**Kick-off: hand-held two-finger gripper with cameras**

Robotics laboratories and data-collection firms teach robots from recordings of people at work. They need a gripper that a person holds and squeezes to do an ordinary task while it records what the jaws see and feel. We will sell it through dealers, 800 a year.

**What it records**
- a very wide view of the work, and a stereo view of the room ahead
- its own motion and the jaw opening
- a picture of the contact at each fingertip

**Targets**
- Takes objects up to 80 mm across between the sensing faces, and grips a single sheet of paper at full force.
- Rated grip 19.6 N; rated object 2 kg.
- Full grip from a squeeze of at most 100 N, within 30 mm of finger movement. It must stand a 250 N squeeze.
- The last 35 mm of each fingertip enters a 25 mm square gap.
- Four hours on a charge.
- 460 g ready for use, battery included.
- At most 250 mm long, 140 mm wide and 190 mm high at any jaw opening, to suit the carrying case.
- USB-C for charging and data, and a 3.5 mm headset socket.
- No loose cables outside in use.
- The user can change the battery, or a worn fingertip, with ordinary hand tools.

It works indoors, in dry rooms with household dust.

**Cost and means**

Factory cost is to stay under €800, electronics included. We are a small instrument maker with our own machine and moulding shop. There is money for ten new moulds at most, and one assembler builds each unit from start to finish at a bench.

# The design

**What the squeeze has to deliver**

A 2 kg object weighs 19.6 N, so each fingertip carries 9.8 N downward while pressing with 19.6 N. The middle of the sensing face lies 114 mm from the finger's pivot, so each finger needs 19.6 N × 0.1143 m = 2.24 N m. A swing of 23 degrees (0.401 rad) at that torque takes 2 × 2.24 × 0.401 = 1.8 J. The hand may give 100 N over 30 mm, or 3 J. The hand can therefore do the work without a motor, provided the leverage stays even over the stroke.

**Swinging jaws or sliding jaws**

Parallel jaws on a cross rail would keep their faces square to the object. For 80 mm each jaw travels 40 mm, and with carriages about 30 mm long the rail alone is 2 × (40 + 30) = 140 mm. That fills the whole width before a housing closes round it.

I choose swinging fingers on pivots 40 mm apart. Open, the faces lean 17.75 degrees each. Shut, they toe in by 5.25 degrees, so the tips meet first. Fingers of 90 mm would have to swing about 31 degrees each for the same opening, against 23, and their steeper faces would push round objects out more strongly. Fingers 30 mm longer would bring the length to 251 mm. The price of swinging is friction: at full opening a 2 kg object needs a coefficient of about 0.6, against 0.5 between parallel faces.

Gear sectors on the two roots, module 1 with 40 teeth on the full circle, keep the fingers symmetric.

**A wedge that gains leverage**

The trigger pulls a wedge back between two ball-bearing rollers on 48 mm rear arms. With straight flanks the leverage would fall from 73 to 50 mm per radian as the jaws close, and the rated grip would take 4.48 N m / 0.050 m = 90 N when shut, before the springs. Convex flanks, on which the roller centres follow a 120 mm radius, turn this round: 55 mm per radian open and 76 shut. The trigger force is then 4.48 / 0.055 = 81 N open and 59 N shut, plus about 3 N for the return springs.

The tips meet at 25 mm of trigger travel. The slots in the housing allow 2 mm more, which takes up play and flexing, so that paper gets the full grip.

A 250 N squeeze acts about 42 mm below the wedge and tilts the slide with 10.5 N m. Applied wholly at the blade's lower end it would give 17 N m. A size 9 rail with a long carriage bears 18.6 N m.

**Holding the pivots at both ends**

The downward load at the tip tilts each hub with 9.8 N × 0.114 m = 1.12 N m. A pin held only in the 2.4 mm floor would have to resist that over about 1.6 mm, with 700 N. A 2.5 mm aluminium bridge over the pins lengthens the hold to 15 mm and brings the force down to 75 N. Two 695 bearings in each hub, 7.9 mm between centres, take 142 N each from the same moment.

**Seeing touch in a thin fingertip**

Each tip has a clear silicone gel with a coated skin, lit from the edges of the window behind it and watched by a small camera. A camera looking straight at the gel needs 10 mm to see 17 mm of it at 80 degrees. Add 11 mm of camera, 2.3 mm of gel and a 1.2 mm wall, and the tip is 25 mm thick before the cable has turned. I lay the camera lengthwise and fold its view with a mirror, so the tip is 20 mm thick over the gel and 22 mm high. The gel is crowned, so the toed-in tips meet over the window and a thin object still gives an image.

**Cameras that keep their aim**

One folded 1.2 mm aluminium carrier holds the fisheye, the stereo pair and the inertial board. It sits on the two dowels that also locate the pivot bridge, so cameras and fingers share one reference. The stereo pair stands 77 mm apart. A magnet in the right finger passes under a Hall sensor on the bridge and gives the jaw angle.

**Four hours in the handle**

Four hours at an estimated 4.5 W is 18 Wh. One 21700 cell holds that in 22 × 72 mm and fits a handle 28 mm wide. A single 18650 cell, at about 12.6 Wh, would stop after 2.8 hours.

**Metal where it locates, mouldings where it covers**

The housing is milled from 6061 with 1.2 mm walls. It locates pins, rail and dowels, and takes the computer's heat through a post. A moulded one would be lighter, but would need its own mould and separate metal for the seats and the heat.

The fingers are PA6-GF30, moulded hollow with 1.6 mm walls and then bored for their bearings. In aluminium, at the same walls, they would weigh twice as much. Cover and grip halves are PC-ABS, which lets the radio through. Their shapes carry draft, and the grip's ribs are thinner than its walls. The wedge is 7075, milled and hard anodised against the rollers. Pins, spacers, studs and spring posts are turned stainless steel. Flat plates are laser-cut.

Pad, tip and finger plate are symmetric about their mid-height, so one piece serves both fingers. That leaves nine moulds: cover, lens bezel, two fingers, pad, gel, two grip halves and battery cap.

**Bought in**

Camera modules, compute module, rail, bearings, buttons, cell and speaker are stock items. Developing our own cameras for 800 units a year would not fit the €800.

**Cables out of sight**

Each tip cable runs through its hollow finger, past the hub close to the pivot where it moves least, and up to the main board. A loop in the finger lets a worn tip be drawn off and unplugged. The cover's leads have a turn of slack, so it lifts clear before they are unplugged.

**Build and service**

1. Build the tips and fingers, and screw the cameras into the cover.
2. Fit the rail, grip and trigger to the housing, then slide the meshed fingers in from the front.
3. Drop in pins and rollers, then wedge, bridge, springs and main board, all from above.
4. Close the cover with four screws from below, then fit the battery.

A tip comes off with two M3 screws, the battery cap with one.

**Check against the brief**

- Opening 80 mm: met, 95 mm where the gels touch and 84 mm at their rear ends.
- Paper at full grip: to be tested.
- Rated grip within 100 N: 85 N open and 62 N shut before friction; to be tested.
- 2 kg object: to be tested at full opening, where friction matters most.
- Finger movement: met, 27 mm with overtravel.
- 250 N squeeze: the rail holds by calculation; the whole is to be tested. Nothing limits the force, so the gels then see about 60 N open and 82 N shut.
- Fingertip gap: met, 20 × 22 mm.
- Four hours: missed by calculation with everything running, and still to be tested. 18 Wh gives 4.0 hours at 4.5 W, but the 5 V supply then delivers about 1 A, or 5 W, which leaves 3.6 hours before the converter's loss. Before release the draw on the cell must come down to 4 W, that loss included, through lower frame rates; a new cell then lasts 4.5 hours, which leaves something for its ageing. Whether the frame rates save enough, and what the recordings lose by it, has to be tried.
- 460 g: missed. The estimate is about 530 g, and the metal housing is a large part of it. Before release the housing's walls must be moulded, on a metal floor that keeps the seats and sheds the computer's heat, and the other parts must lose what this saving leaves of the 70 g. Where those grams can come from is still to be found. The model does not yet include the changes for weight or running time: it still has the milled metal housing and the other parts unlightened, and lacks the lower frame rates.
- Size: met. Length is 216 mm open and 221 mm at most in mid-swing, width 121 mm, height 172 mm.
- USB-C, headset socket and hidden cables: met.
- Battery and tip change with hand tools: met.
- Recording: every view and signal has its sensor; image quality is to be tested.
- Dust: the jaw opening and the trigger's slots are not sealed; to be tested.
- Ten moulds: met, nine, and ten with the housing's.
- One assembler: the order suits one bench; the time is to be tested.
- €800: not costed. Stock modules and shared left and right pieces serve it; the housing has to be costed with its metal floor and moulded walls.

Two weak spots remain. A vertical knock of more than about 30 N at a tip exceeds the hub bearings' static rating of some 430 N; before release the hubs need stronger bearings, or the same ones set further apart. The camera carrier may give an estimated 0.6 mm under 10 N on the fisheye, so calibration after knocks needs a trial.

design.py (build123d, millimetres) builds the pieces and their assembly, and ends with product, the parts list, where each made piece names the folder of its shop programs. Its other words: bodies: what moves as one, the first standing still; joins: how the copies of a body hold; joints: a tree, each at 0 in the pose drawn; stops: copies that meet at the end of a range; couples: gears, screws, belts and cables; followers: pushed along until they touch; springs: their two ends; cables: drawn only; order: each copy with the way it comes from, and how far; show: about six seconds of the product at work; stands: false if it is held, hung or bolted down; yearly: how many are made in a year; spec: the ratings, loads, sizes and flows of such a product; aside: pushed off its place meanwhile; tools: tool points with their payload. Part 1 of 3:

FILE: design.py
"""Hand-held two-finger gripper that records manipulation: touch-sensing tips, fisheye and stereo cameras.

A trigger on a ball rail draws a curved wedge back between two rollers; it spreads the fingers' rear arms, and the jaws close.
Gear sectors keep the fingers symmetric, and two springs open them."""
import functools
import math

from build123d import *


# Lower housing
BODY_W, BODY_L, BODY_Y = 101, 112, 37.5
BODY_END_R, BODY_SIDE_R, BODY_CORNER_R = 130, 180, 41
BODY_Z, BODY_WALL = 82, 1.2
RIM_Z, RIM_FRONT_Z, RIM_SLOPE, RIM_BLEND = 107, 99.5, 12, 80
MOUTH_W, MOUTH_TOP, MOUTH_R, MOUTH_DEPTH = 78, 97, 2.2, 15
SILL_CHAMFER = 0.8  # the rounded necks of the fingers pass over it
FLOOR_Z, THIN_FLOOR_Z, KEEL_W, KEEL_NECK_W, KEEL_YS, PIVOT_PAD_D = 84, 83, 36, 26, (31, 38, 66), 14
LIP_Y = -14.7  # the bar over the mouth reaches back to here
BAY_R, POST_D, BOARD_POST_D = 3.25, 6.6, 4.4  # inside corners and screw posts
LEDGE_Z = 96.8
LEDGE = [(52, 1), (52, 19.6), (39.6, 19.6, 2.5), (38.4, 10, 3.5), (36.2, 6.5, 2.5), (36.2, 1, 2.5)]
FRONT_POST, REAR_POST = (41.8, 11), (43.3, 61)  # the cover's screws
BOARD_POSTS = [(44, 53.5), (37.3, 74.2)]
HEAT_POST, HEAT_POST_D, HEAT_POST_Z = (28.8, 61.5), 9, 101.1
BUTTON_X, BUTTON_Z, BUTTON_SEAT_Y, BUTTON_PANEL, BUTTON_PAD_X = 20.5, 92.5, 87.5, 2, 12.5
BUTTON_HOLE_D, BUTTON_RECESS_D, BUTTON_TRAVEL = 12.2, 14.5, 1.5
USB_AT, USB_MOUTH, USB_RECESS, USB_SINK = (-5.5, 103.2), (9.6, 3.8), (12.6, 6.6), 0.5  # USB Type-C socket, and room for the plug's body
JACK_AT, JACK_MOUTH = (6, 102), 7.5  # 3.5 mm headset socket
SPEAKER_AT, MIC_AT, GRILLE_PITCH, GRILLE_D, MIC_PORT_D = (-29, 63.5), (27, 73), 3.4, 2.5, 1.2
SPEAKER_RING = (17, 20, 1)  # keeps the cone off the floor
LEAD_SLOT_AT, LEAD_SLOT = (14.2, 52.4), (5.6, 9.2, 1.6)  # passes the battery lead's plug, JST PHR-3, 7.8 x 4.5

# Top cover
COVER_WALL = 1.3
DOME_H, DOME_FULLNESS, DOME_LEAN, DOME_REAR_LEAN = 32.5, 3, 0.02, 0.43
DOME_LEVELS = (-0.3, -0.15, 0, 0.15, 0.3, 0.45, 0.58, 0.69, 0.78, 0.86, 0.92, 0.96, 0.985)
DECK_SLOPE, FACE_SLOPE, FACE_KNEE, FACE_R, CREASE_R = 11, 62, (17.8, 109), 32, 1.5
HOOD_Y, HOOD_Z, HOOD_W, HOOD_R, HOOD_CROWN, HOOD_LEAN = 24, 162.5, 32.8, 9, 1.6, 7
ROOF_SLOPE, TOWER_TAPER, TOWER_DRAFT, TOWER_BLEND = 20, 5.5, 1.5, 3.5
TOWER_BACK, TOWER_BACK_LEAN, TOWER_BACK_R = (57.3, 172), 19, 8.5
CHEEK_Z, CHEEK_POINT = 135, (15.7, 123.5)  # the hood's cheeks run out in points on the face
THROAT_Y = 33.6  # where the hood's opening meets the tower's room
OPENING_W, OPENING_TOP, OPENING_SILL, OPENING_R = 30.2, 161.2, 137.2, 7.8  # inside the rim its ceiling runs level
LENS_AT, LENS_TILT, LENS_D, LENS_DOME, LENS_RIM = (27.7, 147.4), 15, 24, 7, 2
STEREO_X, STEREO_AT, WINDOW_D, WINDOW_T = 38.7, (24.8, 122.1), 10.4, 0.55
WINDOW_PAD_D, WINDOW_PAD_DEPTH, WINDOW_PAD_SLOPE = 11.6, 1.6, 25  # inside the cover, it backs the window's seat
APERTURE_D, BEZEL_WALL, BEZEL_FOOT, BEZEL_GAP, LENS_PLAY = 7.5, 1.1, 131.5, 17.5, 0.6
CARRIER_BOSS, CARRIER_BOSS_D = (36.8, 17.4), 5  # the cameras are screwed into the cover
LUG_BOSS, LUG_Z, LUG_PILOT_L = (21.5, 52.5), 129, 6.5  # two lugs hold their carrier to the cover just under the fisheye
COVER_TABS = (30, 88, 150)  # locating tabs, degrees from the front

# Fingers: x outward from the pivot, y toward the rear
PIVOT_X, JAW_ANGLE, SWING = 20, 17.75, 23
FINGER_Z, ROOT_Z, ROOT_TOP, ARM_TOP = 58.5, 84.4, 96.3, 94.3
FINGER_EDGE_R, FINGER_EDGE_END = 0.6, -8.4  # the top edges are rounded as far as the housing
DRAFT, SHUT_OFF = 0.6, 3  # a face on which the halves of a mould shut leans by SHUT_OFF
FINGER_WALL, FINGER_INSIDE_R, POCKET_R = 1.6, 0.8, 1.25  # the draft leaves a pocket's corners R0.9 at its ceiling
BEAM_OUT, BEAM_IN, BEAM_END, NOSE_Y = 22.1, -3.3, -89.2, -84.5
BEAM_KNEE, BEAM_ELBOW = -64.5, -22.5
FINGER_TOP = [(-100, 80.4), (-25.4, 81.5, 11), (-12.2, ROOT_TOP, 9), (7.7, ROOT_TOP), (9.3, ARM_TOP, 3), (60, ARM_TOP)]
FINGER_CEILING = [(-100, 78.7), (-24.2, 79.7, 13), (-10.9, 93.7, 6), (6.2, 93.7, 2), (8, 91.9, 2), (60, 91.9)]
BEAM_BACK, BACK_WALL, NECK_L, NECK_R = [(-25, -25.5), (3, -18.3), (30, -7.3)], 1.1, 3, 1.7  # at its foot; it follows the housing's front and blends into the root
GEAR_MODULE, GEAR_TEETH, SECTOR_TEETH, GEAR_FACE, BACKLASH = 1, 40, 6, 8, 0.12
CRANK_RIBS, CRANK_RIB_T, CRANK_PAD_Y = (-4.6, 1.7, 6.2), 1.8, -17.5  # they carry the beam over the housing's floor
RIB_Z, FINGER_RIB_T, HUB_RIBS = 71.5, 1.3, (90, 147, 182, 212)
HUB_D, MAGNET_AT, MAGNET = 17.4, (-12.5, -0.4), (4, 2)  # the right finger's, north up
CABLE_X, CABLE_NOTCH, CABLE_EXIT, CABLE_EXIT_SLOT = 10, 3.2, (4.2, 13.3), (3.4, 6.4)  # the exit passes the cable's plug
PLATE_Z, PLATE_T, PLATE_BOSS_D, PLATE_SCREWS = 60.5, 0.6, 4.6, [(12.5, -34), (10, -62)]
PAD_Z, PAD_H, PAD_END, PAD_FRONT, PAD_RIB_PITCH, PAD_GROOVE_D = 60.2, 19.2, -21.6, -102.4, 3.3, 1.4
PAD_FACE = [(-9.3, PAD_FRONT), (-9.7, -96), (-10.2, -89.5), (-11.4, -86), (-11.9, -82.5), (-11.1, -77.8), (-9.4, -72.3), (-8.4, -66.7),
            (-8.3, -61), (-8.8, -56.5), (-10.5, -50.4), (-13.2, -44.6), (-14.5, -41.2), (-12.6, -37.7), (-9.8, -34.3), (-8.3, -30), (-8.4, -26), (-9.6, PAD_END)]
CELL_PITCH, CELL_FIRST, CELL_D, SMALL_CELL_D, CELL_WEB = 3.9, -82.2, 2.5, 1.6, 0.8
CELL_ROWS = (BEAM_IN, -6.2, -9.2, -12.1)
PAD_KEYS = (2, 7, 12)  # cells of the back row that keys on the beam fill

# Tips: as the fingers, z from the middle of their height
TIP_Z, TIP_H, TIP_IN, TIP_OUT, TIP_END, TIP_KNEE, TIP_END_T, TIP_CHAMFER = 69.5, 22, -7.4, 10, -127, -99, 2.8, 2.3
TIP_SCREW_Y, TIP_SCREW_PITCH, TIP_RECESS_D = -79, 12, 6.2
TIP_NOSE_R = 1
TIP_PORT_Y, TIP_PORT_D = -93, 3  # the camera is potted through it
TONGUE_IN, TONGUE_OUT, TONGUE_END, TONGUE_H, TONGUE_R, SEAT_T = 0, 5, -75.3, 17.6, 2.6, 2
CHANNEL_W, CHAMBER_W, CHAMBER_Y, CHAMBER_FLOOR, TIP_WALL, TIP_R = 6.2, 16.4, (-97.2, -122.8), 7.3, 1.2, 1.6  # the window's front end rests on the shell
FRAME_T, FRAME_W, FRAME_Y, FRAME_R, FRAME_PLAY, FRAME_SCREW = 1.5, 20.2, (-90.4, -125.5), 2, 0.15, (-93.6, 6.1)
FRAME_THREAD = 4.5
PANE_Y, PANE_W = (-104.8, -123.8), 14
GEL_REAR, GEL_FLAT_W, GEL_EDGE = -102.6, 16.6, 0.8
GEL_CROWN_R, GEL_TOUCH_Y = 120, -119  # crowned, so that the shut tips meet over the window
LAMP_BOARD_Y, LAMP_BOARD_T, PANE_SEAT = (-97, -122), 0.8, 1  # the board reaches under the window's other three edges
LAMP_Y, LAMP_NOTCH = -119.3, (3.4, 1.8)  # a lamp at each side of the window and one behind it shine into its edge
MIRROR = (22, 12, 0.7)

PIN_D, PIN_L, PIN_BORE, PIN_PLAY, COLLAR_D, SPACER_BORE = 5, 17, 3, 0.02, 6.9, 5.1
BEARING = (5, 7.6, 8, 13, 4)  # 695, in the hubs and as rollers: bore, inner ring, outer ring's bore, outside, width
HUB_SEAT_D, HUB_BORE, SPACER_D, SPACER_RIM = 12.94, 11.2, 10.9, 1  # the spacer's rim centres it in the hub
ARM_R, ROLLER_X, STROKE = 48, 18.5, 25
OVERTRAVEL, OVERSWING = 2, 1.5  # of trigger and arms after the tips have met: it takes up play and flexing, so that a thin object gets the full grip
STUD_SEAT_D, STUD_SEAT_Z, STUD_BOSS_D, STUD_BORE, STUD_FLANGE_T, STUD_NECK_D, STUD_NECK_L = 5.02, 89.5, 8.6, 2.7, 0.6, 3.7, 2.65
CAM_T, CAM_CURVE_R, CAM_FRONT, CAM_NOSE, CAM_BAR_W = 3.5, 120, 13.3, 7.3, 23.2  # the flanks' curve gains leverage as the jaws close
CAM_WINDOW_X, CAM_RIM, CAM_WINDOW_R = 13.5, 4, 2.1  # the wings are lightened
CAM_BAY_X, CAM_BAY_Y = (17, 23, 28), 20  # a bay in each wing's front edge keeps it off the tip's cable
RAIL_Y, RAIL_Z, RAIL_L, RAIL_W, RAIL_H, RAIL_PITCH, RAIL_SINK = 57.5, 85.3, 68, 9, 6.5, 20, 3.5  # miniature ball rail, size 9
SHOULDER_W, SHOULDER_H, SHOULDER_Y = 2, 0.8, (50, 80)  # the rail is set against it
CARRIAGE_L, CARRIAGE_W, CARRIAGE_H, CARRIAGE_HOLES = 39.9, 20, 10, (15, 16)  # long: it bears 18.6 N m of tipping
BRIDGE_T, BRIDGE_W, BRIDGE_SCREW = 2.5, 14, (39.4, 4.3)
BRIDGE_WINDOWS = [((-33, -25.5), (-3, 3.5)), ((-14.5, -7), (-3.5, 3.5)), ((-4.5, 2.5), (-3.5, 0))]
DOWEL, DOWEL_D, DOWEL_L, DOWEL_DEPTH = (42.6, 16.8), 2, 10, 5.5  # they locate the bridge and the cameras
DOWEL_HOLE_D, DOWEL_SLOT_L, LEAD_IN = 2.03, 2.4, 0.3
TRIGGER_W, TRIGGER_FRONT, TRIGGER_D, TRIGGER_THIN, TRIGGER_R, TRIGGER_FOOT = 12, -3, 7.1, 5, 4, 28
TRIGGER_HOOK, HOOK_Z = 6.5, 52  # the blade bends forward and stays off the grip at the end of its travel
HEAD_Z, KNEE_Z, FORK_Z, WEB_END, HEEL_Z = 76, 78.3, 81.6, 12, 82.2  # the trigger's head, whose two legs straddle the rail
LEG_X, LEG_W, LEG_Y, LEG_R, LEG_PLAY, LEG_SCREW_YS, LEG_THREAD = 7.4, 5, (5, 21), 2.2, 0.4, (10.8, 17.6), 6.5
SPRING_POST, POST_GROOVE_Z, POST_GROOVE_D, POST_HEAD_D, POST_SHANK_D = (3, 4.3), 2.6, 2.2, 4.2, 2.5
SPRING_WIRE, SPRING_D, SPRING_COILS, SPRING_HOOK = 0.6, 5, 38, 6  # open half hooks on shanks go sideways on stud and post, and hold the coils off the stud's flange

# Cameras and boards
CARRIER_T, CARRIER_R, STEREO_DEPTH, FISHEYE_DEPTH, HOLDER_DEPTH = 1.2, 1.2, 15, 21, 9.5
FOOT_X, FOOT_Y, TONGUE_W, STEREO_PITCH, FISHEYE_PITCH = (34, 45), 7.4, 24, 14, 16
LUG_W, LUG_SLOT, LUG_RELIEF = 6.6, (3.3, 2.5), (4.2, 2)  # the slot takes up the scatter of the bends
CARRIER_ARCH = [(10, 0, 4), (18, -8, 4)]  # lightens the stereo seat
BOARD_Z, BOARD_T, BOARD_FRONT = 104.8, 1, 41.5
ENCODER_BOARD = [(4.2, -7, 1), (30.5, -7, 1), (30.5, 7, 1), (11, 7, 1), (4.2, 0.2, 1)]
ENCODER_T, ENCODER_SCREWS, ENCODER_SOCKET_X, HALL_AT, HALL_WINDOW = 0.8, [(14, -3.8), (27.3, -3.8)], 17, (7.6, -1.7), (5, 5, 1.3)
IMU_BOARD, IMU_AT, IMU_PITCH = (23, 15, 1), 13, 17
MODULE, MODULE_AT = (32, 25, 2.5), (17, 64.9)
FRONT_SOCKETS = {"right tip": 22, "left tip": -22, "encoder": 12}  # side entry, on the main board's front edge
TOP_SOCKETS = {"right stereo": (21.5, 53), "left stereo": (-21.5, 53), "inertial": (-12, 53), "fisheye": (3, 53), "battery": (31.5, 63.5), "microphone": (29, 77.8),
               "speaker": (-33, 55), "record button": (30, 72), "power button": (-32, 67.5), "antenna": (13, 62)}

# Grip: rows of z, front, rear and half width
GRIP_ROWS = [(0, 10.5, 50.4, 13.9), (8, 11, 51.2, 13.9), (16, 13.8, 52, 13.8), (24, 20.6, 52.8, 13.6), (32, 26.6, 53.6, 13.4), (40, 28.4, 54.4, 13.3), (50, 29.5, 55.5, 13.3),
             (60, 30.5, 57.4, 14), (68, 31.4, 62, 15.8), (76, 32.2, 70.5, 18.6), (84, 33, 74.5, 20)]
GRIP_WALL, GRIP_FULLNESS, CAP_T = 1.5, 2.6, 2.4
GRIP_SCREWS, GRIP_BOLTS = [(17.2, 13), (60, 71.5)], [(14, 42.6), (14, 62)]
CAP_SCREW_Y, CAP_NUT_Z = 17.2, 4.6
CAP_KEY_W, CAP_KEY_Z, CAP_KEY_R, CAP_KEY_PLAY = (8, 15), (9, 14), 1, 0.2  # the cap's heel hangs by a T in the grip's rear wall
BATTERY_AT, BATTERY_RAKE, BATTERY_D, BATTERY_L, BATTERY_PLAY = (37.5, 3.7), 6, 22, 72, 0.3  # 21700 pack; its keyed plug is on a lead of 90 from the upper end, and goes in before the pack
GUIDE_X, GUIDE_Y, GUIDE_TOP, GUIDE_RAMP, RIB_T, DECK_END = 6.2, -9.5, 22, 8, 1.1, 4  # guide ribs and deck, from the pack's foot
BATTERY_SOCKET, BATTERY_SOCKET_Z, FOAM, FOAM_Y = (9.9, 4.8, 7), 8.5, (7, 2.5), 31.5

# Screws: clearance hole, tap drill and countersunk head, by thread
CLEAR, CORE, SUNK = {2: 2.2, 2.5: 2.9, 3: 3.4}, {2: 1.6, 2.5: 2.05, 3: 2.5}, {2: 4.5, 2.5: 5.6, 3: 6.7}
INSERT_D, INSERT_L, PILOT_D = 3.5, 4, 1.8

UP, DOWN = (Align.CENTER, Align.CENTER, Align.MIN), (Align.CENTER, Align.CENTER, Align.MAX)


def sin(degrees):
    return math.sin(math.radians(degrees))


def cos(degrees):
    return math.cos(math.radians(degrees))


def tan(degrees):
    return math.tan(math.radians(degrees))


def level(z):
    return Plane.XY.offset(z)


def both(*points):
    """Each point and its mirror image across the centre plane."""
    return [(side * x, *rest) for x, *rest in points for side in (1, -1)]


def turned(point, angle):
    x, y = point
    return x * cos(angle) - y * sin(angle), x * sin(angle) + y * cos(angle)


# Places that follow from the sizes
BODY_FRONT, BODY_REAR = BODY_Y - BODY_L / 2, BODY_Y + BODY_L / 2
CAM_Z, TRAVEL = RAIL_Z + CARRIAGE_H, STROKE + OVERTRAVEL
BRIDGE_TOP, CAM_TOP, ROLLER_Z = LEDGE_Z + BRIDGE_T, CAM_Z + CAM_T, CAM_Z + (CAM_T - BEARING[4]) / 2
STUD_TOP, STUD_SHANK_L = ROLLER_Z + BEARING[4] + STUD_FLANGE_T + STUD_NECK_L, ROLLER_Z + BEARING[4] - STUD_SEAT_Z - 0.2
PIN_FOOT, COLLAR_T, SPACER_L = BODY_Z + 0.1 - ROOT_TOP, LEDGE_Z - ROOT_TOP, ROOT_TOP - ROOT_Z - 2 * BEARING[4]
ROLLER_OPEN = (ROLLER_X, math.sqrt(ARM_R**2 - (PIVOT_X - ROLLER_X) ** 2))
ARM_END = turned((ROLLER_X - PIVOT_X, ROLLER_OPEN[1]), -JAW_ANGLE)
ROLLER_SHUT = (PIVOT_X + turned(ARM_END, JAW_ANGLE - SWING)[0], turned(ARM_END, JAW_ANGLE - SWING)[1] - STROKE)
CAM_CHORD = Vector(ROLLER_SHUT) - Vector(ROLLER_OPEN)
CAM_CENTRE = Vector(ROLLER_OPEN) + CAM_CHORD / 2 + CAM_CHORD.normalized().rotate(Axis.Z, -90) * math.sqrt(CAM_CURVE_R**2 - CAM_CHORD.length**2 / 4)
CARRIAGE_Y = RAIL_Y - TRAVEL / 2
CARRIAGE_SCREWS = both(*[(CARRIAGE_HOLES[0] / 2, CARRIAGE_Y + k * CARRIAGE_HOLES[1] / 2) for k in (-1, 1)])
RAIL_SCREWS = [(0, RAIL_Y + k * RAIL_PITCH) for k in (-1, 1)]  # the carriage never uncovers the rail's middle hole
LEG_SCREWS = both(*[(LEG_X, y) for y in LEG_SCREW_YS])
IMU_SCREWS = both((IMU_PITCH / 2, IMU_AT - 4))
COVER_SCREW_L, COVER_SCREW_GRIP = 16, 3.7
TIP_SLOPE = math.degrees(math.atan2(TIP_OUT - TIP_IN - TIP_END_T, TIP_KNEE - TIP_END))
RAMP_TOP = TIP_KNEE - (TIP_OUT - TIP_WALL / cos(TIP_SLOPE) - CHAMBER_FLOOR) / tan(TIP_SLOPE)
RAMP = Plane((CHAMBER_FLOOR, RAMP_TOP, 0), x_dir=(-sin(TIP_SLOPE), -cos(TIP_SLOPE), 0), z_dir=(-cos(TIP_SLOPE), sin(TIP_SLOPE), 0))
TOE_IN, LAMP_SEAT_DEPTH = SWING - JAW_ANGLE, FRAME_T + LAMP_BOARD_T + 0.2
GEL_TOUCH_X = -(PIVOT_X + GEL_TOUCH_Y * sin(TOE_IN)) / cos(TOE_IN)
GEL_CROWN_AT = (GEL_TOUCH_X + GEL_CROWN_R * cos(TOE_IN), GEL_TOUCH_Y + GEL_CROWN_R * sin(TOE_IN))
TIP_FACE = Plane((TIP_IN, 0, 0), x_dir=(0, 1, 0), z_dir=(1, 0, 0))
LENS = Plane((0, *LENS_AT), x_dir=(1, 0, 0), z_dir=(0, -cos(LENS_TILT), -sin(LENS_TILT)))
STEREO = Plane((0, *STEREO_AT), x_dir=(1, 0, 0), z_dir=(0, -sin(FACE_SLOPE), cos(FACE_SLOPE)))
HOOD_RIM = Plane((0, HOOD_Y, HOOD_Z - 2), x_dir=(1, 0, 0), z_dir=(0, cos(HOOD_LEAN), sin(HOOD_LEAN)))
BEZEL_FRONT, BEZEL_BACK = HOOD_RIM.offset(0.3), LENS.offset(-LENS_RIM - 0.1 - BEZEL_WALL)
THROAT = Plane((0, THROAT_Y, RIM_Z + DOME_H), x_dir=(1, 0, 0), z_dir=(0, cos(1), -sin(1)))
TOWER_REAR = Plane((0, *TOWER_BACK), x_dir=(1, 0, 0), z_dir=(0, -cos(TOWER_BACK_LEAN), -sin(TOWER_BACK_LEAN)))
BATTERY = Plane((0, *BATTERY_AT), x_dir=(1, 0, 0), z_dir=(0, sin(BATTERY_RAKE), cos(BATTERY_RAKE)))
BATTERY_FRONT = -BATTERY_D / 2 - BATTERY_PLAY - 0.1
BATTERY_SOCKET_Y = BATTERY_FRONT - RIB_T - BATTERY_SOCKET[1] / 2
GRIP_FOOT = Plane((0, 0, CAP_T), z_dir=(-sin(DRAFT), 0, cos(DRAFT)))
STEREO_SEAT, FISHEYE_SEAT = STEREO.offset(-STEREO_DEPTH), LENS.offset(-FISHEYE_DEPTH)
FOOT_TOP = BRIDGE_TOP + CARRIER_T
COVER_SCREWS = [(*FRONT_POST, FOOT_TOP), (*REAR_POST, RIM_Z)]
BENDS = (FACE_SLOPE, 90 + LENS_TILT - FACE_SLOPE)
LOWER_BEND = (FOOT_TOP - STEREO_SEAT.origin.Z) / sin(FACE_SLOPE)  # up the stereo seat
UPPER_BEND = (FISHEYE_SEAT.origin - STEREO_SEAT.origin).dot(LENS.z_dir) / STEREO.y_dir.dot(LENS.z_dir)
LUG_BEND = (LUG_Z - STEREO_SEAT.origin.Z) / sin(FACE_SLOPE)
LUG_X, LUG_SETBACK = (LUG_BOSS[0] - LUG_W / 2, LUG_BOSS[0] + LUG_W / 2), (CARRIER_R + CARRIER_T) * tan(FACE_SLOPE / 2)
SPRING_WAY = (Vector(ROLLER_OPEN) - Vector(SPRING_POST)).normalized()
SPRING_ENDS = [Vector(*at, BRIDGE_TOP + POST_GROOVE_Z) + SPRING_WAY * side * (d + SPRING_WIRE) / 2
               for at, d, side in ((SPRING_POST, POST_GROOVE_D, -1), (ROLLER_OPEN, STUD_NECK_D, 1))]  # the right one: each hook bears behind its post
SPRING_L, SPRING_FREE = (SPRING_ENDS[1] - SPRING_ENDS[0]).length, (SPRING_COILS + 1) * SPRING_WIRE + 2 * SPRING_HOOK


def outline(points):
    """A polygon; a third number rounds that corner."""
    with BuildSketch() as sketch:
        corners = [p[:2] for p in points]
        turn = sum(a[0] * b[1] - a[1] * b[0] for a, b in zip(corners, corners[1:] + corners[:1]))
        Polygon(*(corners if turn > 0 else corners[::-1]), align=None)
        for x, y, radius in (p for p in points if len(p) == 3):
            fillet(sketch.vertices().sort_by_distance((x, y, 0))[0], radius)
    return sketch.sketch


def symmetric(half):
    """A polygon from its right half."""
    return outline([*half, *[(-x, *rest) for x, *rest in half[::-1] if x]])


def span(xs, ys, radius=None):
    """A rectangle between two x and two y."""
    return outline([(x, y, radius) if radius else (x, y) for x, y in ((xs[0], ys[0]), (xs[1], ys[0]), (xs[1], ys[1]), (xs[0], ys[1]))])


def sharp(sketch):
    """The corners at which a sketch's edges meet at an angle."""
    def way(edge, vertex):
        return edge.tangent_at(0 if (edge @ 0 - Vector(vertex)).length < 1e-4 else 1)
    pairs = [(v, [e for e in sketch.edges() if any(v.is_same(end) for end in e.vertices())]) for v in sketch.vertices()]
    return [v for v, edges in pairs if len(edges) == 2 and abs(way(edges[0], v).dot(way(edges[1], v))) < 0.999]


def across(profile, half_width=70):
    """A side view (y, z) drawn out along x."""
    with BuildPart() as prism:
        extrude(Plane.YZ * profile, amount=half_width, both=True)
    return prism.part


def tapped(d, depth):
    """A blind tapped hole below z = 0: the thread, and three pitches of tap drill under it."""
    with BuildPart() as hole:
        Cylinder(d / 2, depth, align=DOWN)
        Cylinder(CORE[d] / 2, depth + 3 * (d - CORE[d]), align=DOWN)
    return hole.part


def sunk(d, depth):
    """A countersunk clearance hole below z = 0."""
    with BuildPart() as hole:
        Cylinder(CLEAR[d] / 2, depth, align=DOWN)
        Cone(CLEAR[d] / 2, SUNK[d] / 2, (SUNK[d] - CLEAR[d]) / 2, align=DOWN)
    return hole.part


# ---------------------------------------------------------------- housing

@functools.cache
def body_plan(inset=0.0):
    """The housing seen from above: end, side and corner arcs."""
    with BuildSketch() as plan:
        Rectangle(2 * BODY_W, 2 * BODY_L + 2 * BODY_Y)
        for side in (1, -1):
            with Locations((0, BODY_Y + side * (BODY_L / 2 - BODY_END_R))):
                Circle(BODY_END_R - inset, mode=Mode.INTERSECT)
            with Locations(Location((side * (BODY_W / 2 - BODY_SIDE_R), BODY_Y), 90)):
                Circle(BODY_SIDE_R - inset, mode=Mode.INTERSECT)
        fillet(sharp(plan), BODY_CORNER_R - inset)
    return plan.sketch


def under_rim():
    """All that lies below the seam between housing and cover."""
    knee = BODY_FRONT + (RIM_Z - RIM_FRONT_Z) / tan(RIM_SLOPE)
    return across(outline([(knee - 70, RIM_Z - 70 * tan(RIM_SLOPE)), (knee, RIM_Z, RIM_BLEND), (130, RIM_Z), (130, 70), (knee - 70, 70)]), 90)


def post(x, y, d=POST_D):
    """A screw post with its web to the wall."""
    out = Vector(x / BODY_W**2, (y - BODY_Y) / BODY_L**2).normalized() * 5
    with BuildSketch() as sketch:
        SlotCenterPoint((x + out.X, y + out.Y), (x, y), d)
    return sketch.sketch


@functools.cache
def bay(z):
    """The housing's hollow from that height up."""
    with BuildSketch() as room:
        add(body_plan(BODY_WALL))
        standing = [post(*REAR_POST), span((0, MOUTH_W / 2), (BODY_FRONT, LIP_Y))]
        if z < BOARD_Z:
            standing += [post(*at, BOARD_POST_D) for at in BOARD_POSTS]
        if z < HEAT_POST_Z:
            standing.append(outline([(BUTTON_PAD_X, BUTTON_SEAT_Y - BUTTON_PANEL, 1), (40, BUTTON_SEAT_Y - BUTTON_PANEL), (40, 99), (BUTTON_PAD_X, 99)]))
        if z < LEDGE_Z:
            standing.append(outline(LEDGE))
        for shape in standing:
            add([shape, shape.mirror(Plane.YZ)], mode=Mode.SUBTRACT)
        if z < FLOOR_Z:
            reach, pad = PIVOT_X + PIVOT_PAD_D / 2, PIVOT_PAD_D / 2
            add(symmetric([(reach, -pad, pad - 0.5), (reach, pad, 5), (KEEL_NECK_W / 2, pad, BAY_R), (KEEL_NECK_W / 2, KEEL_YS[0], 4), (KEEL_W / 2, KEEL_YS[1], 4), (KEEL_W / 2, KEEL_YS[2], 4)]), mode=Mode.SUBTRACT)
        shoulder = (-RAIL_W / 2 - SHOULDER_W, -RAIL_W / 2)
        if z < RAIL_Z:
            add(span((shoulder[0], -shoulder[0]), (RAIL_Y - RAIL_L / 2 + 0.5, 99), 1), mode=Mode.SUBTRACT)
        offset(amount=-BAY_R)
        offset(amount=BAY_R)
        if z < HEAT_POST_Z:
            with Locations(HEAT_POST):
                Circle(HEAT_POST_D / 2, mode=Mode.SUBTRACT)
        if z == RAIL_Z:
            add(span(shoulder, SHOULDER_Y, 0.6), mode=Mode.SUBTRACT)
        if z == FLOOR_Z:
            with Locations(*both((PIVOT_X, 0))):
                Circle(COLLAR_D / 2, mode=Mode.SUBTRACT)
    return room.sketch


BAY_LEVELS = (THIN_FLOOR_Z, FLOOR_Z, ROOT_Z, RAIL_Z, RAIL_Z + SHOULDER_H, LEDGE_Z, HEAT_POST_Z, BOARD_Z)
GRILLE = [SPEAKER_AT] + [(SPEAKER_AT[0] + n * GRILLE_PITCH * cos(a), SPEAKER_AT[1] + n * GRILLE_PITCH * sin(a)) for n in (1, 2) for a in range(0, 360, 60 // n)]


def trigger_slots():
    """One for each of the trigger's legs. Their front ends stop the open trigger; their rear ends end the overtravel and keep the carriage on the rail."""
    half = LEG_W / 2 + LEG_PLAY
    with BuildSketch() as slots:
        add(span((LEG_X - half, LEG_X + half), (TRIGGER_FRONT, LEG_Y[1] + TRAVEL), LEG_R))
        mirror(about=Plane.YZ)
    return slots.sketch


def mouth():
    return span((-MOUTH_W / 2, MOUTH_W / 2), (FLOOR_Z, MOUTH_TOP), MOUTH_R)


def sill_chamfer():
    """What comes off the outer edge of the mouth's sill; it runs out in the mouth's corners."""
    half = MOUTH_W / 2 - SILL_CHAMFER
    with BuildPart() as sill:
        extrude(level(BODY_Z) * body_plan(), amount=FLOOR_Z + MOUTH_R - BODY_Z)
        chamfer(sill.edges().group_by(Axis.Z)[-1], SILL_CHAMFER + MOUTH_R)
    with BuildPart() as edge:
        extrude(Plane.XZ.offset(-BODY_FRONT - MOUTH_DEPTH) * span((-half, half), (FLOOR_Z - SILL_CHAMFER, MOUTH_TOP), MOUTH_R), amount=MOUTH_DEPTH + 1)
        add(sill.part, mode=Mode.SUBTRACT)
    return edge.part


def make_lower_housing():
    with BuildPart() as housing:
        extrude(level(BODY_Z) * body_plan(), amount=RIM_Z - BODY_Z)
        for z in BAY_LEVELS:
            extrude(level(z) * bay(z), amount=RIM_Z - z, mode=Mode.SUBTRACT)
        add(under_rim(), mode=Mode.INTERSECT)
        extrude(Plane.XZ.offset(-BODY_FRONT - MOUTH_DEPTH) * mouth(), amount=MOUTH_DEPTH + 1, mode=Mode.SUBTRACT)
        add(sill_chamfer(), mode=Mode.SUBTRACT)
        with BuildSketch(level(BODY_Z)):
            add(trigger_slots())
            with Locations(LEAD_SLOT_AT):
                RectangleRounded(*LEAD_SLOT)
            with Locations(*GRILLE):
                Circle(GRILLE_D / 2)
            with Locations(MIC_AT):
                Circle(MIC_PORT_D / 2)
            with Locations(*both((PIVOT_X, 0))):
                Circle(PIN_D / 2)
        extrude(amount=RAIL_Z - BODY_Z, mode=Mode.SUBTRACT)
        with Locations(*both((PIVOT_X, 0, ROOT_Z))):
            Cone(PIN_D / 2, PIN_D / 2 + 0.3, 0.3, align=DOWN, mode=Mode.SUBTRACT)
        with Locations(level(FLOOR_Z)), Locations(*both(*GRIP_BOLTS)):
            add(sunk(2.5, 3), mode=Mode.SUBTRACT)
        with Locations(level(BODY_Z)), Locations(*RAIL_SCREWS):
            Cylinder(1.5, RAIL_Z - BODY_Z, align=UP, mode=Mode.SUBTRACT)
        for x, y, top in COVER_SCREWS:
            with Locations(*both((x, y, BODY_Z))):
                Cylinder(CLEAR[2.5] / 2, RIM_Z - BODY_Z, align=UP, mode=Mode.SUBTRACT)
                Cylinder(2.5, top + COVER_SCREW_GRIP - COVER_SCREW_L - BODY_Z, align=UP, mode=Mode.SUBTRACT)
        with Locations(level(LEDGE_Z)):
            with Locations(*both(BRIDGE_SCREW)):
                add(tapped(2.5, 7), mode=Mode.SUBTRACT)
            with Locations(*both(DOWEL)):
                Cylinder(DOWEL_D / 2, DOWEL_DEPTH + 0.5, align=DOWN, mode=Mode.SUBTRACT)
        with Locations(level(BOARD_Z)), Locations(*both(*BOARD_POSTS)):
            add(tapped(2, 5.5), mode=Mode.SUBTRACT)
        with BuildSketch(Plane.XZ.offset(BUTTON_PANEL - BUTTON_SEAT_Y)):
            with Locations(*both((BUTTON_X, BUTTON_Z))):
                Circle(BUTTON_HOLE_D / 2)
            with Locations(USB_AT):
                SlotOverall(*USB_MOUTH)
            with Locations(JACK_AT):
                Circle(JACK_MOUTH / 2)
        extrude(amount=-10, mode=Mode.SUBTRACT)
        with BuildSketch(Plane.XZ.offset(-BUTTON_SEAT_Y)):
            with Locations(*both((BUTTON_X, BUTTON_Z))):
                Circle(BUTTON_RECESS_D / 2)
        extrude(amount=-10, mode=Mode.SUBTRACT)
        with BuildSketch(Plane.XZ.offset(USB_SINK - BODY_REAR)), Locations(USB_AT):
            SlotOverall(*USB_RECESS)
        extrude(amount=-1, mode=Mode.SUBTRACT)
    return housing.part


# ---------------------------------------------------------------- top cover

@functools.cache
def dome(inset):
    """The housing's outline, drawn in toward the top and most of all at the rear."""
    ring = body_plan(inset).wire()
    start = ring.param_at_point((0, BODY_REAR - inset, 0))
    points = [ring @ ((start + k / 36) % 1) for k in range(36)]
    sections = []
    for t in DOME_LEVELS:
        full = (1 - max(t, 0) ** DOME_FULLNESS) ** (1 / DOME_FULLNESS)
        side, rear = full * (1 - DOME_LEAN * t), full * (1 - (DOME_REAR_LEAN + inset / 200) * t)
        row = [(p.X * side, BODY_Y + (p.Y - BODY_Y) * (rear if p.Y > BODY_Y else side), RIM_Z + (DOME_H - inset) * t) for p in points]
        sections.append(Wire([Edge.make_spline(row, periodic=True, parameters=list(range(37)))]))
    return Solid.make_loft(sections)


def scoop(inset):
    """The concave face that is cut from the dome's front."""
    middle, depth = (DECK_SLOPE + FACE_SLOPE) / 2, inset / cos((FACE_SLOPE - DECK_SLOPE) / 2)
    y, z = FACE_KNEE[0] + depth * sin(middle), FACE_KNEE[1] - depth * cos(middle)
    return across(outline([(y - 60, z - 60 * tan(DECK_SLOPE)), (y, z, FACE_R + inset), (y + 60 / tan(FACE_SLOPE), z + 60), (y - 60, z + 60)]))


def on_face(z):
    """The point (y, z) of the face's steep part."""
    return FACE_KNEE[0] + (z - FACE_KNEE[1]) / tan(FACE_SLOPE), z


def arch(half_top, half_foot, foot, top, radius):
    """A doorway with a crowned top and round shoulders."""
    with BuildSketch() as sketch:
        with BuildLine():
            Polyline((-half_top, top - HOOD_CROWN), (-half_foot, foot), (half_foot, foot), (half_top, top - HOOD_CROWN))
            ThreePointArc((half_top, top - HOOD_CROWN), (0, top), (-half_top, top - HOOD_CROWN))
        make_face()
        fillet(sketch.vertices().group_by(Axis.Y)[-1], radius)
    return sketch.sketch


@functools.cache
def tower(inset):
    """The camera tower, still too long at the front."""
    sections, foot = [], RIM_Z + 12
    for y in (HOOD_Y - 6, HOOD_Y + 60):
        top = HOOD_Z + (y - HOOD_Y) * tan(ROOF_SLOPE) - inset / cos(ROOF_SLOPE)
        half = HOOD_W / 2 + (y - HOOD_Y) * tan(TOWER_TAPER) - inset
        halves = [half + (HOOD_Z - HOOD_R - z) * tan(TOWER_DRAFT) for z in (top - HOOD_CROWN, foot)]
        sections.append(Plane.XZ.offset(-y) * arch(*halves, foot, top, HOOD_R - inset))
    back = TOWER_REAR.offset(inset)
    with BuildPart() as solid:
        loft(sections, ruled=True)
        split(bisect_by=back)
        fillet(solid.faces().filter_by(back).sort_by(Axis.Y)[-1].edges().sort_by(Axis.Z)[1:], TOWER_BACK_R - inset)
    return solid.part


def lens_way():
    """The lens's head passes through it, along y."""
    with BuildPart() as way:
        with Locations(Plane.XZ), Locations((0, LENS.offset(-LENS_RIM / 2).origin.Z, -HOOD_Y)):
            Cone(LENS_D / 2 + LENS_PLAY - 0.1, LENS_D / 2 + LENS_PLAY + 0.1, 12, align=DOWN)
    return way.part


def opening(inset, sill=OPENING_SILL):
    """The hood's opening, with one degree of draft; below its sill the face runs up between the cheeks."""
    sections, foot = [], RIM_Z + 17
    for y in (HOOD_Y - 10, HOOD_Y + 17):
        gap = inset + (y - HOOD_Y) * tan(1)
        sections.append(Plane.XZ.offset(-y) * arch(OPENING_W / 2 - gap, OPENING_W / 2 - gap, foot, OPENING_TOP - gap, OPENING_R - gap))
    with BuildPart() as solid:
        loft(sections, ruled=True)
        add(across(outline([on_face(foot - 1), on_face(sill), (HOOD_Y + 30, sill + 0.5), (HOOD_Y + 30, foot - 1)])), mode=Mode.SUBTRACT)
    return solid.part


@functools.cache
def cover_room(inset):
    """The hollow under the cover, that far below its skin."""
    with BuildPart() as room:
        add(dome(inset))
        add(scoop(inset), mode=Mode.SUBTRACT)
        add(tower(inset).split(THROAT.offset((inset - COVER_WALL) / 2)))
    return room.part


def stereo_bore():
    """Seat and aperture of a stereo window, below z = 0."""
    with BuildPart() as bore:
        with Locations((0, 0, -WINDOW_T - 0.1)):
            Cylinder(WINDOW_D / 2 + 0.1, 3, align=UP)
            Cylinder(APERTURE_D / 2, WINDOW_PAD_DEPTH, align=DOWN)
    return bore.part


@functools.cache
def moulded_cover():
    """The cover as it leaves the mould, before the stereo windows are cut."""
    with BuildPart() as fittings:
        for at, z, d, height in ((FRONT_POST, FOOT_TOP, POST_D - 0.6, 9), (CARRIER_BOSS, FOOT_TOP, CARRIER_BOSS_D, 17), (LUG_BOSS, LUG_Z, CARRIER_BOSS_D, 10)):
            with Locations(level(z)), Locations(*both(at)):
                Cone(d / 2, d / 2 + height * tan(DRAFT), height, align=UP)
        for x, y in both(REAR_POST):
            extrude(level(RIM_Z) * post(x - math.copysign(0.2, -x), y), amount=22, taper=-DRAFT)
        ring = body_plan(BODY_WALL + 0.15).wire()
        start = ring.param_at_point((0, BODY_FRONT + BODY_WALL + 0.15, 0))
        for angle in (side * a for a in COVER_TABS for side in (1, -1)):
            at, along = ring @ ((start + angle / 360) % 1), ring % ((start + angle / 360) % 1)
            z = min(RIM_Z, RIM_FRONT_Z + (at.Y - BODY_FRONT) * tan(RIM_SLOPE)) - 1.6
            extrude(Plane((at.X, at.Y, z), x_dir=along) * span((-0.6, 0.6), (0.05, 1.9)), amount=22, taper=-DRAFT)
        with Locations(STEREO.offset(-WINDOW_PAD_DEPTH)), Locations(*both((STEREO_X, 0))):
            Cone(WINDOW_PAD_D / 2, WINDOW_PAD_D / 2 + 3 / tan(WINDOW_PAD_SLOPE), 3, align=UP)
        add(cover_room(COVER_WALL / 2), mode=Mode.INTERSECT)
    with BuildPart() as cover:
        add(dome(0))
        add(scoop(0), mode=Mode.SUBTRACT)
        fillet([e for e in cover.edges(Select.NEW).filter_by(GeomType.BSPLINE) if e.bounding_box().size.Z > 0.5], CREASE_R)
        add(tower(0).split(HOOD_RIM))
        fillet([e for e in cover.edges(Select.NEW) if HOOD_RIM.to_local_coords(e @ 0.5).Z > 0.01], TOWER_BLEND)
        rim = cover.faces().filter_by(HOOD_RIM).sort_by(Axis.Y)[0]
        foot = rim & Solid.make_box(10, 60, CHEEK_Z, Plane((OPENING_W / 2 - 0.5, 0, 0)))
        cheek = Solid.make_loft([foot.wire(), Vertex(CHEEK_POINT[0], *on_face(CHEEK_POINT[1])).moved(Pos(0, 0.2))])
        add([cheek, cheek.mirror(Plane.YZ)])
        add(cover_room(COVER_WALL), mode=Mode.SUBTRACT)
        add(under_rim(), mode=Mode.SUBTRACT)
        add([opening(0), lens_way()], mode=Mode.SUBTRACT)
        add(fittings.part)
        for (x, y, z), depth in zip(COVER_SCREWS, (INSERT_L + 0.9, INSERT_L + 6.5)):
            with Locations(*both((x, y, z))):
                Cone(INSERT_D / 2, INSERT_D / 2 - depth * tan(DRAFT), depth, align=UP, mode=Mode.SUBTRACT)
        with Locations(level(FOOT_TOP)), Locations(*both(CARRIER_BOSS)):
            Cone(PILOT_D / 2, PILOT_D / 2 - 0.11, 10, align=UP, mode=Mode.SUBTRACT)
        with Locations(level(LUG_Z)), Locations(*both(LUG_BOSS)):
            Cone(PILOT_D / 2, PILOT_D / 2 - LUG_PILOT_L * tan(DRAFT), LUG_PILOT_L, align=UP, mode=Mode.SUBTRACT)
    return cover.part


def make_top_cover():
    with BuildPart() as cover:
        add(moulded_cover())
        with Locations(STEREO), Locations(*both((STEREO_X, 0))):
            add(stereo_bore(), mode=Mode.SUBTRACT)
    return cover.part


def bezel_inside():
    """The room round the lens, its way through the back wall, and the gap under it."""
    with BuildPart() as room:
        liner = opening(0.05 + BEZEL_WALL, OPENING_SILL - 2)
        add([liner.split(LENS.offset(-LENS_RIM - 0.1)), liner & lens_way(), across(span((HOOD_Y, HOOD_Y + 12), (BEZEL_FOOT, LENS_AT[1])), BEZEL_GAP / 2)])
    return room.part


def bezel_outside():
    """The hood's opening, as far as the bezel's back."""
    return opening(0.05, OPENING_SILL + 0.05).split(BEZEL_BACK)


def make_lens_bezel():
    """Lines the hood and closes it round the lens, over whose head it is slipped."""
    with BuildPart() as bezel:
        add(bezel_outside())
        split(bisect_by=BEZEL_FRONT)
        split(bisect_by=level(BEZEL_FOOT))
        add(bezel_inside(), mode=Mode.SUBTRACT)
    return bezel.part


# ---------------------------------------------------------------- fingers

@functools.cache
def finger_plan(inset=0.0):
    """The right finger seen from above; with an inset, its hollow."""
    def at_arm(side, beyond):
        x, y = turned((side, ARM_R + beyond), math.degrees(math.atan2(-ARM_END[0], ARM_END[1])))
        return x, y, 4
    nose = [] if inset else [(TIP_IN - 0.1, BEAM_END), (TIP_IN - 0.1, NOSE_Y)]
    with BuildSketch() as plan:
        add(outline([(BEAM_OUT, BEAM_ELBOW, 8), (13.2, -9, 8), (13.2, 6, 20), at_arm(4.7, 4.7), at_arm(-4.7, 4.7), (-7.6, 5.4, 2), (-15.4, 9.2), (-18.6, 1),
                     (-17, -8.4), (-9.5, -19, 20), (BEAM_IN, -30, 20), (BEAM_IN, BEAM_END if inset else NOSE_Y), *nose[::-1], (TIP_OUT + 0.2, BEAM_END), (BEAM_OUT, BEAM_KNEE, 14)]))
        if inset:
            offset(amount=-inset, kind=Kind.INTERSECTION)
    return plan.sketch


def under(line, inset=0.0):
    """All that lies below a line of the side view, by that much."""
    with BuildSketch() as side:
        add(outline([*line, (line[-1][0], 40), (line[0][0], 40)]))
        if inset:
            offset(amount=-inset)
    return across(side.sketch, 40)


def behind_beam(reach=1.0):
    """The room under the finger's root, which the housing's floor takes."""
    (x0, y0), knee, (x1, y1) = BEAM_BACK
    ends = [(knee[0] + (x - knee[0]) * reach, knee[1] + (y - knee[1]) * reach) for x, y in ((x0, y0), (x1, y1))]
    with BuildPart() as room:
        extrude(level(FINGER_Z - 1) * outline([ends[0], (*knee, 12), ends[1], (ends[1][0], 60 * reach), (ends[0][0], 60 * reach)]), amount=ROOT_Z - FINGER_Z + 1, taper=SHUT_OFF)
        fillet([e for e in room.edges().group_by(Axis.Z)[-1] if e.center().Y < 10], NECK_R)
    return room.part


def gear_sector(first):
    """Involute teeth, the first at that angle."""
    pitch_r, step = GEAR_MODULE * GEAR_TEETH / 2, 360 / GEAR_TEETH
    base, root, tip = pitch_r * cos(20), pitch_r - 1.25 * GEAR_MODULE, pitch_r + GEAR_MODULE

    def half_tooth(r):
        pressure = math.acos(min(base / r, 1))
        return step / 4 - math.degrees(BACKLASH / 2 / pitch_r - tan(20) + math.radians(20) + math.tan(pressure) - pressure)

    radii, middles = (root, (root + pitch_r) / 2, pitch_r, (pitch_r + tip) / 2, tip), [first + k * step for k in range(SECTOR_TEETH)]
    with BuildSketch() as sector:
        with BuildLine():
            last = turned((root - 4, 0), first - half_tooth(root))
            start = last
            for middle in middles:
                rising, falling = ([turned((r, 0), middle + side * half_tooth(r)) for r in radii] for side in (-1, 1))
                Line(last, rising[0])
                Spline(*rising)
                Line(rising[-1], falling[-1])
                Spline(*falling[::-1])
                last = falling[0]
            Polyline(last, turned((root - 4, 0), middles[-1] + half_tooth(root)), start)
        make_face()
    return sector.sketch


def tongue_gate():
    """The opening in the beam's end for the tip's tongues."""
    with BuildPart() as gate:
        extrude(level(FINGER_Z - 1) * span((TONGUE_IN - 1.4, TONGUE_OUT + 3), (BEAM_END - 4, BEAM_END + 4.2)), amount=TIP_Z + TONGUE_H / 2 + 1.2 - FINGER_Z, taper=SHUT_OFF)
    return gate.part


def tip_screw_bores(reach=20.0):
    with BuildPart() as bores:
        with Locations(*[Location((TONGUE_OUT + SEAT_T, TIP_SCREW_Y, TIP_Z + k * TIP_SCREW_PITCH / 2), (0, 90, 0)) for k in (1, -1)]):
            Cylinder(TIP_RECESS_D / 2, reach, align=UP)
            Cylinder(CLEAR[3] / 2, SEAT_T, align=DOWN)
    return bores.part


def beam_back():
    """The beam's rear wall with the solid neck above it, seen from below: two lengths, with a notch for the cable between them."""
    def on_back(x, dy, *radius):
        (x0, y0), (x1, y1) = BEAM_BACK[:2] if x < BEAM_BACK[1][0] else BEAM_BACK[1:]
        return x, y0 + (y1 - y0) * (x - x0) / (x1 - x0) + dy, *radius

    knee, inner, outer = BEAM_BACK[1][0], CABLE_X - CABLE_NOTCH / 2, CABLE_X + CABLE_NOTCH / 2
    return [outline([on_back(-20, -BACK_WALL), on_back(knee, -BACK_WALL, 12), on_back(inner, -BACK_WALL, 0.4), on_back(inner, NECK_L, 0.4), on_back(knee, NECK_L, 12), on_back(-20, NECK_L)]),
            outline([on_back(25, -BACK_WALL), on_back(outer, -BACK_WALL, 0.4), (outer, 0), (25, 0)])]


def finger_posts():
    """The tip screws' seat and the plate's bosses, seen from below."""
    with BuildSketch() as posts:
        add(span((TONGUE_OUT + 0.2, BEAM_OUT + 2), (TIP_SCREW_Y - 5.6, TIP_SCREW_Y + 5.2), 0.4))
        add(span((TONGUE_OUT + SEAT_T, BEAM_OUT + 2), (TIP_SCREW_Y - 4.1, TIP_SCREW_Y + 3.8)), mode=Mode.SUBTRACT)
        with Locations(*PLATE_SCREWS):
            Circle(PLATE_BOSS_D / 2)
    return posts.sketch

def finger_ribs():
    """Ribs, hub and stud boss, at the size that their draft leaves at the beam's foot."""
    beam, root = (2 * (z - FINGER_Z) * tan(DRAFT) for z in (RIB_Z, ROOT_Z))
    with BuildSketch() as ribs:
        with Locations(*[((BEAM_IN + BEAM_OUT) / 2, y) for _, y in PLATE_SCREWS]):
            Rectangle(BEAM_OUT - BEAM_IN, FINGER_RIB_T - beam)
        with Locations(*[(x, PLATE_SCREWS[0][1]) for x in CRANK_RIBS]):
            Rectangle(CRANK_RIB_T - beam, -PLATE_SCREWS[0][1], align=(Align.CENTER, Align.MIN))
        add(span((CABLE_X + CABLE_NOTCH / 2, BEAM_OUT), (CRANK_PAD_Y, CRANK_PAD_Y / 2), 0.4))
        with Locations(*[Rotation(0, 0, angle) for angle in HUB_RIBS]):
            Rectangle(ARM_R / 2, FINGER_RIB_T - root, align=(Align.MIN, Align.CENTER))
        Circle((HUB_D - root) / 2)
        with Locations(ARM_END):
            Circle((STUD_BOSS_D - root) / 2)
    return ribs.sketch


def finger_pockets(*standing, inset=0.0):
    """The room between what stands in the finger, with round corners."""
    with BuildSketch() as pockets:
        add([room for room in (finger_plan(FINGER_WALL) - standing).faces() if room.area > (2 * POCKET_R) ** 2])
        offset(amount=-POCKET_R)
        offset(amount=POCKET_R - inset / cos(DRAFT))
    return pockets.sketch


@functools.cache
def finger_hollow():
    """What the mould's core takes out from below: the pockets, the room under the ribs, and the plate's recess."""
    foot = FINGER_Z - 1
    with BuildPart() as hollow:
        extrude(level(foot) * finger_pockets(*beam_back(), finger_posts(), finger_ribs(), inset=FINGER_INSIDE_R), amount=ROOT_TOP - foot, taper=DRAFT)
        add(under(FINGER_CEILING, FINGER_INSIDE_R), mode=Mode.INTERSECT)
        offset(hollow.solids(), FINGER_INSIDE_R, kind=Kind.ARC)
        extrude(level(foot) * finger_pockets(*beam_back(), finger_posts()), amount=RIB_Z - foot, taper=DRAFT)
        extrude(level(foot) * (finger_plan(FINGER_WALL) - beam_back()), amount=PLATE_Z - foot, taper=DRAFT)
    return hollow.part


def finger_bores():
    """Core pins from below: the lower bearing seat, the plate's pilot holes and the nose's relief."""
    with BuildPart() as pins:
        with Locations((0, 0, ROOT_Z)):
            Cylinder(HUB_SEAT_D / 2, BEARING[4], align=UP)
            Cone(HUB_SEAT_D / 2 + 0.3, HUB_SEAT_D / 2, 0.3, align=UP)
        with Locations(level(PLATE_Z)), Locations(*PLATE_SCREWS):
            Cone(PILOT_D / 2, PILOT_D / 2 - 0.18, 18, align=UP)
        with Locations(((TIP_IN + TONGUE_IN) / 2 - 0.4, (BEAM_END + NOSE_Y) / 2, FINGER_Z)):
            Cone(1.1, 0.9, 20, align=UP)
    return pins.part


def finger(first_tooth):
    """The right-hand form of beam, crank, hub, gear sector and cam arm."""
    with BuildPart() as part:
        extrude(level(FINGER_Z) * finger_plan(), amount=ROOT_TOP - FINGER_Z + 1, taper=DRAFT)
        add(under(FINGER_TOP), mode=Mode.INTERSECT)
        top = [e for e in part.edges() if e.bounding_box().min.Z > FINGER_TOP[0][1] and e.bounding_box().size.Y > 0.1]
        fillet([e for e in top if NOSE_Y < e.center().Y < FINGER_EDGE_END], FINGER_EDGE_R)
        extrude(level(ROOT_Z) * gear_sector(first_tooth), amount=GEAR_FACE)
        with BuildSketch(level(FINGER_Z)):
            with Locations(*[(BEAM_IN, CELL_FIRST + k * CELL_PITCH) for k in PAD_KEYS]):
                Circle(CELL_D / 2 - 0.05)
        extrude(amount=PAD_H * 0.7, taper=DRAFT)
        add([behind_beam(), finger_hollow(), tongue_gate(), finger_bores(), tip_screw_bores()], mode=Mode.SUBTRACT)
        with Locations((0, 0, ROOT_TOP)):
            Cylinder(HUB_SEAT_D / 2, BEARING[4], align=DOWN, mode=Mode.SUBTRACT)
            Cone(HUB_SEAT_D / 2, HUB_SEAT_D / 2 + 0.3, 0.3, align=DOWN, mode=Mode.SUBTRACT)
            Cylinder(HUB_BORE / 2, ROOT_TOP - ROOT_Z, align=DOWN, mode=Mode.SUBTRACT)
        with Locations((*ARM_END, ARM_TOP)):
            Cone(STUD_BOSS_D / 2, BEARING[1] / 2, ROLLER_Z - ARM_TOP, align=UP)
        with Locations((*ARM_END, STUD_SEAT_Z)):
            Cylinder(STUD_SEAT_D / 2, ROLLER_Z - STUD_SEAT_Z, align=UP, mode=Mode.SUBTRACT)
            Cylinder(INSERT_D / 2, STUD_SEAT_Z - ROOT_Z, align=DOWN, mode=Mode.SUBTRACT)
        with BuildSketch(level(ROOT_TOP)), Locations(CABLE_EXIT):
            RectangleRounded(*CABLE_EXIT_SLOT, 1.4)
        extrude(amount=-5.5, taper=DRAFT, mode=Mode.SUBTRACT)
    return part.part


MESH = 180 - JAW_ANGLE  # where the open sectors touch: a gap of the right, a tooth of the left


def make_right_finger():
    with BuildPart() as part:
        add(finger(MESH - 180 / GEAR_TEETH))
        with Locations((*MAGNET_AT, ROOT_TOP)):
            Cylinder(MAGNET[0] / 2 + 0.05, MAGNET[1] - 0.2, align=DOWN, mode=Mode.SUBTRACT)
    return part.part


def make_left_finger():
    with BuildPart() as part:
        add(finger(MESH - 360 / GEAR_TEETH))
        mirror(about=Plane.YZ, mode=Mode.REPLACE)
    return part.part


def make_finger_plate():
    """Closes a beam from below."""
    with BuildPart() as plate:
        with BuildSketch():
            add(finger_plan(FINGER_WALL + 0.3))
            add(outline([*[(x, y - BACK_WALL - 0.4) for x, y in BEAM_BACK], (30, -99), (-25, -99)]), mode=Mode.INTERSECT)
            with Locations(*PLATE_SCREWS):
                Circle(1.25, mode=Mode.SUBTRACT)
        extrude(amount=PLATE_T)
    return plate.part


@functools.cache
def pad_plan():
    """A wavy, grooved face, and rows of cells that let it give."""
    with BuildSketch() as plan:
        with BuildLine():
            face = Spline(*PAD_FACE)
            Polyline(PAD_FACE[-1], (0, PAD_END), (0, NOSE_Y), (TIP_IN - 0.1, NOSE_Y), (TIP_IN - 0.1, PAD_FRONT), PAD_FACE[0])
        make_face()
        add(finger_plan(), mode=Mode.SUBTRACT)
        count = round(face.length / PAD_RIB_PITCH)
        with Locations(*[face @ (k / count) + (face % (k / count)).rotate(Axis.Z, 90) * 0.15 for k in range(1, count)]):
            Circle(PAD_GROOVE_D / 2, mode=Mode.SUBTRACT)
        for row, x in enumerate(CELL_ROWS):
            for k in range(15):
                at = Vector(x, CELL_FIRST + (k + row % 2 / 2) * CELL_PITCH)
                inside = min((face @ (j / 200) for j in range(201)), key=lambda p: abs(p.Y - at.Y)).X < x
                room = face.distance_to(at) - PAD_GROOVE_D / 2 + 0.15 - CELL_WEB
                if inside and 2 * room >= SMALL_CELL_D - 0.3 and at.Y < -28 - 3 * (row == 0):
                    with Locations(at):
                        Circle((CELL_D if 2 * room >= CELL_D - 0.3 else SMALL_CELL_D) / 2, mode=Mode.SUBTRACT)
    return plan.sketch


def make_pad():
    with BuildPart() as pad:
        extrude(pad_plan(), amount=PAD_H / 2, both=True)
    return pad.part


# ---------------------------------------------------------------- tips

def tip_plan(*nose_radius):
    return outline([(TIP_IN, TIP_END, *nose_radius), (TIP_IN + TIP_END_T, TIP_END), (TIP_OUT, TIP_KNEE), (TIP_OUT, BEAM_END), (TIP_IN, BEAM_END)])


def tongue_plan():
    return outline([(TIP_IN, BEAM_END - 1), (TIP_OUT, BEAM_END - 1), (TIP_OUT, BEAM_END), (TONGUE_OUT, BEAM_END, TONGUE_R), (TONGUE_OUT, TONGUE_END, 0.8),
                    (TONGUE_IN, TONGUE_END), (TONGUE_IN, BEAM_END), (TIP_IN, BEAM_END)])


def tip_chamber():
    """Seen on the tip's inner face: the lit chamber and the channel for camera and cable."""
    rear, front, wide, narrow = *CHAMBER_Y, CHAMBER_W / 2, CHANNEL_W / 2
    half = [(front, wide, TIP_R), (rear, wide, TIP_R), (rear, narrow), (TONGUE_END + 4, narrow)]
    return outline([*half, *[(y, -z, *r) for y, z, *r in half[::-1]]])


def frame_plan(play=0.0):
    return span((FRAME_Y[1] + play, FRAME_Y[0] - play), (play - FRAME_W / 2, FRAME_W / 2 - play), FRAME_R - play)


def lamp_seat():
    """The lamp board's room behind the frame."""
    return span((LAMP_BOARD_Y[1] - 0.2, LAMP_BOARD_Y[0] + 0.3), (-FRAME_W / 2, FRAME_W / 2), TIP_R)


FRAME_SCREWS = [(FRAME_SCREW[0], side * FRAME_SCREW[1]) for side in (1, -1)]


def make_tip_shell():
    with BuildPart() as shell:
        extrude(tip_plan(), amount=TIP_H / 2, both=True)
        rims = shell.edges().filter_by(Plane.XY)
        chamfer([e for e in rims if e.center().X > TIP_IN + 0.1 and e.center().Y < BEAM_END - 0.1], TIP_CHAMFER)
        extrude(tip_plan(TIP_NOSE_R), amount=TIP_H / 2, both=True, mode=Mode.INTERSECT)
        extrude(tongue_plan(), amount=TONGUE_H / 2 - 0.1, both=True)
        extrude(TIP_FACE * frame_plan(), amount=FRAME_T, mode=Mode.SUBTRACT)
        extrude(TIP_FACE * lamp_seat(), amount=LAMP_SEAT_DEPTH, mode=Mode.SUBTRACT)
        with BuildPart(mode=Mode.SUBTRACT):
            extrude(TIP_FACE * tip_chamber(), amount=CHAMBER_FLOOR - TIP_IN)
            split(bisect_by=RAMP)
        with Locations(*[Location((TIP_IN + FRAME_T, y, z), (0, -90, 0)) for y, z in FRAME_SCREWS]):
            add(tapped(2, FRAME_THREAD), mode=Mode.SUBTRACT)
        with Locations(*[Location((TONGUE_IN, TIP_SCREW_Y, k * TIP_SCREW_PITCH / 2), (0, 90, 0)) for k in (1, -1)]):
            Cylinder(1.5, TONGUE_OUT - TONGUE_IN, align=UP, mode=Mode.SUBTRACT)
        with Locations(Location((CHAMBER_FLOOR, TIP_PORT_Y, 0), (0, 90, 0))):
            Cylinder(TIP_PORT_D / 2, TIP_OUT - CHAMBER_FLOOR, align=UP, mode=Mode.SUBTRACT)
    return shell.part


def pane_plan(play=0.0):
    return span((PANE_Y[1] + play, PANE_Y[0] - play), (play - PANE_W / 2, PANE_W / 2 - play), 1 - play)


def lamps():
    """The middle of each lamp's edge of the window, and the angle at which it shines."""
    return [((PANE_Y[0], 0), 180), *[((LAMP_Y, side * PANE_W / 2), -90 * side) for side in (1, -1)]]


def frame_opening():
    with BuildSketch() as opening:
        add(pane_plan())
        with Locations(*[Location(at, angle) for at, angle in lamps()]):
            RectangleRounded(2 * LAMP_NOTCH[1], LAMP_NOTCH[0], 0.3)
    return opening.sketch
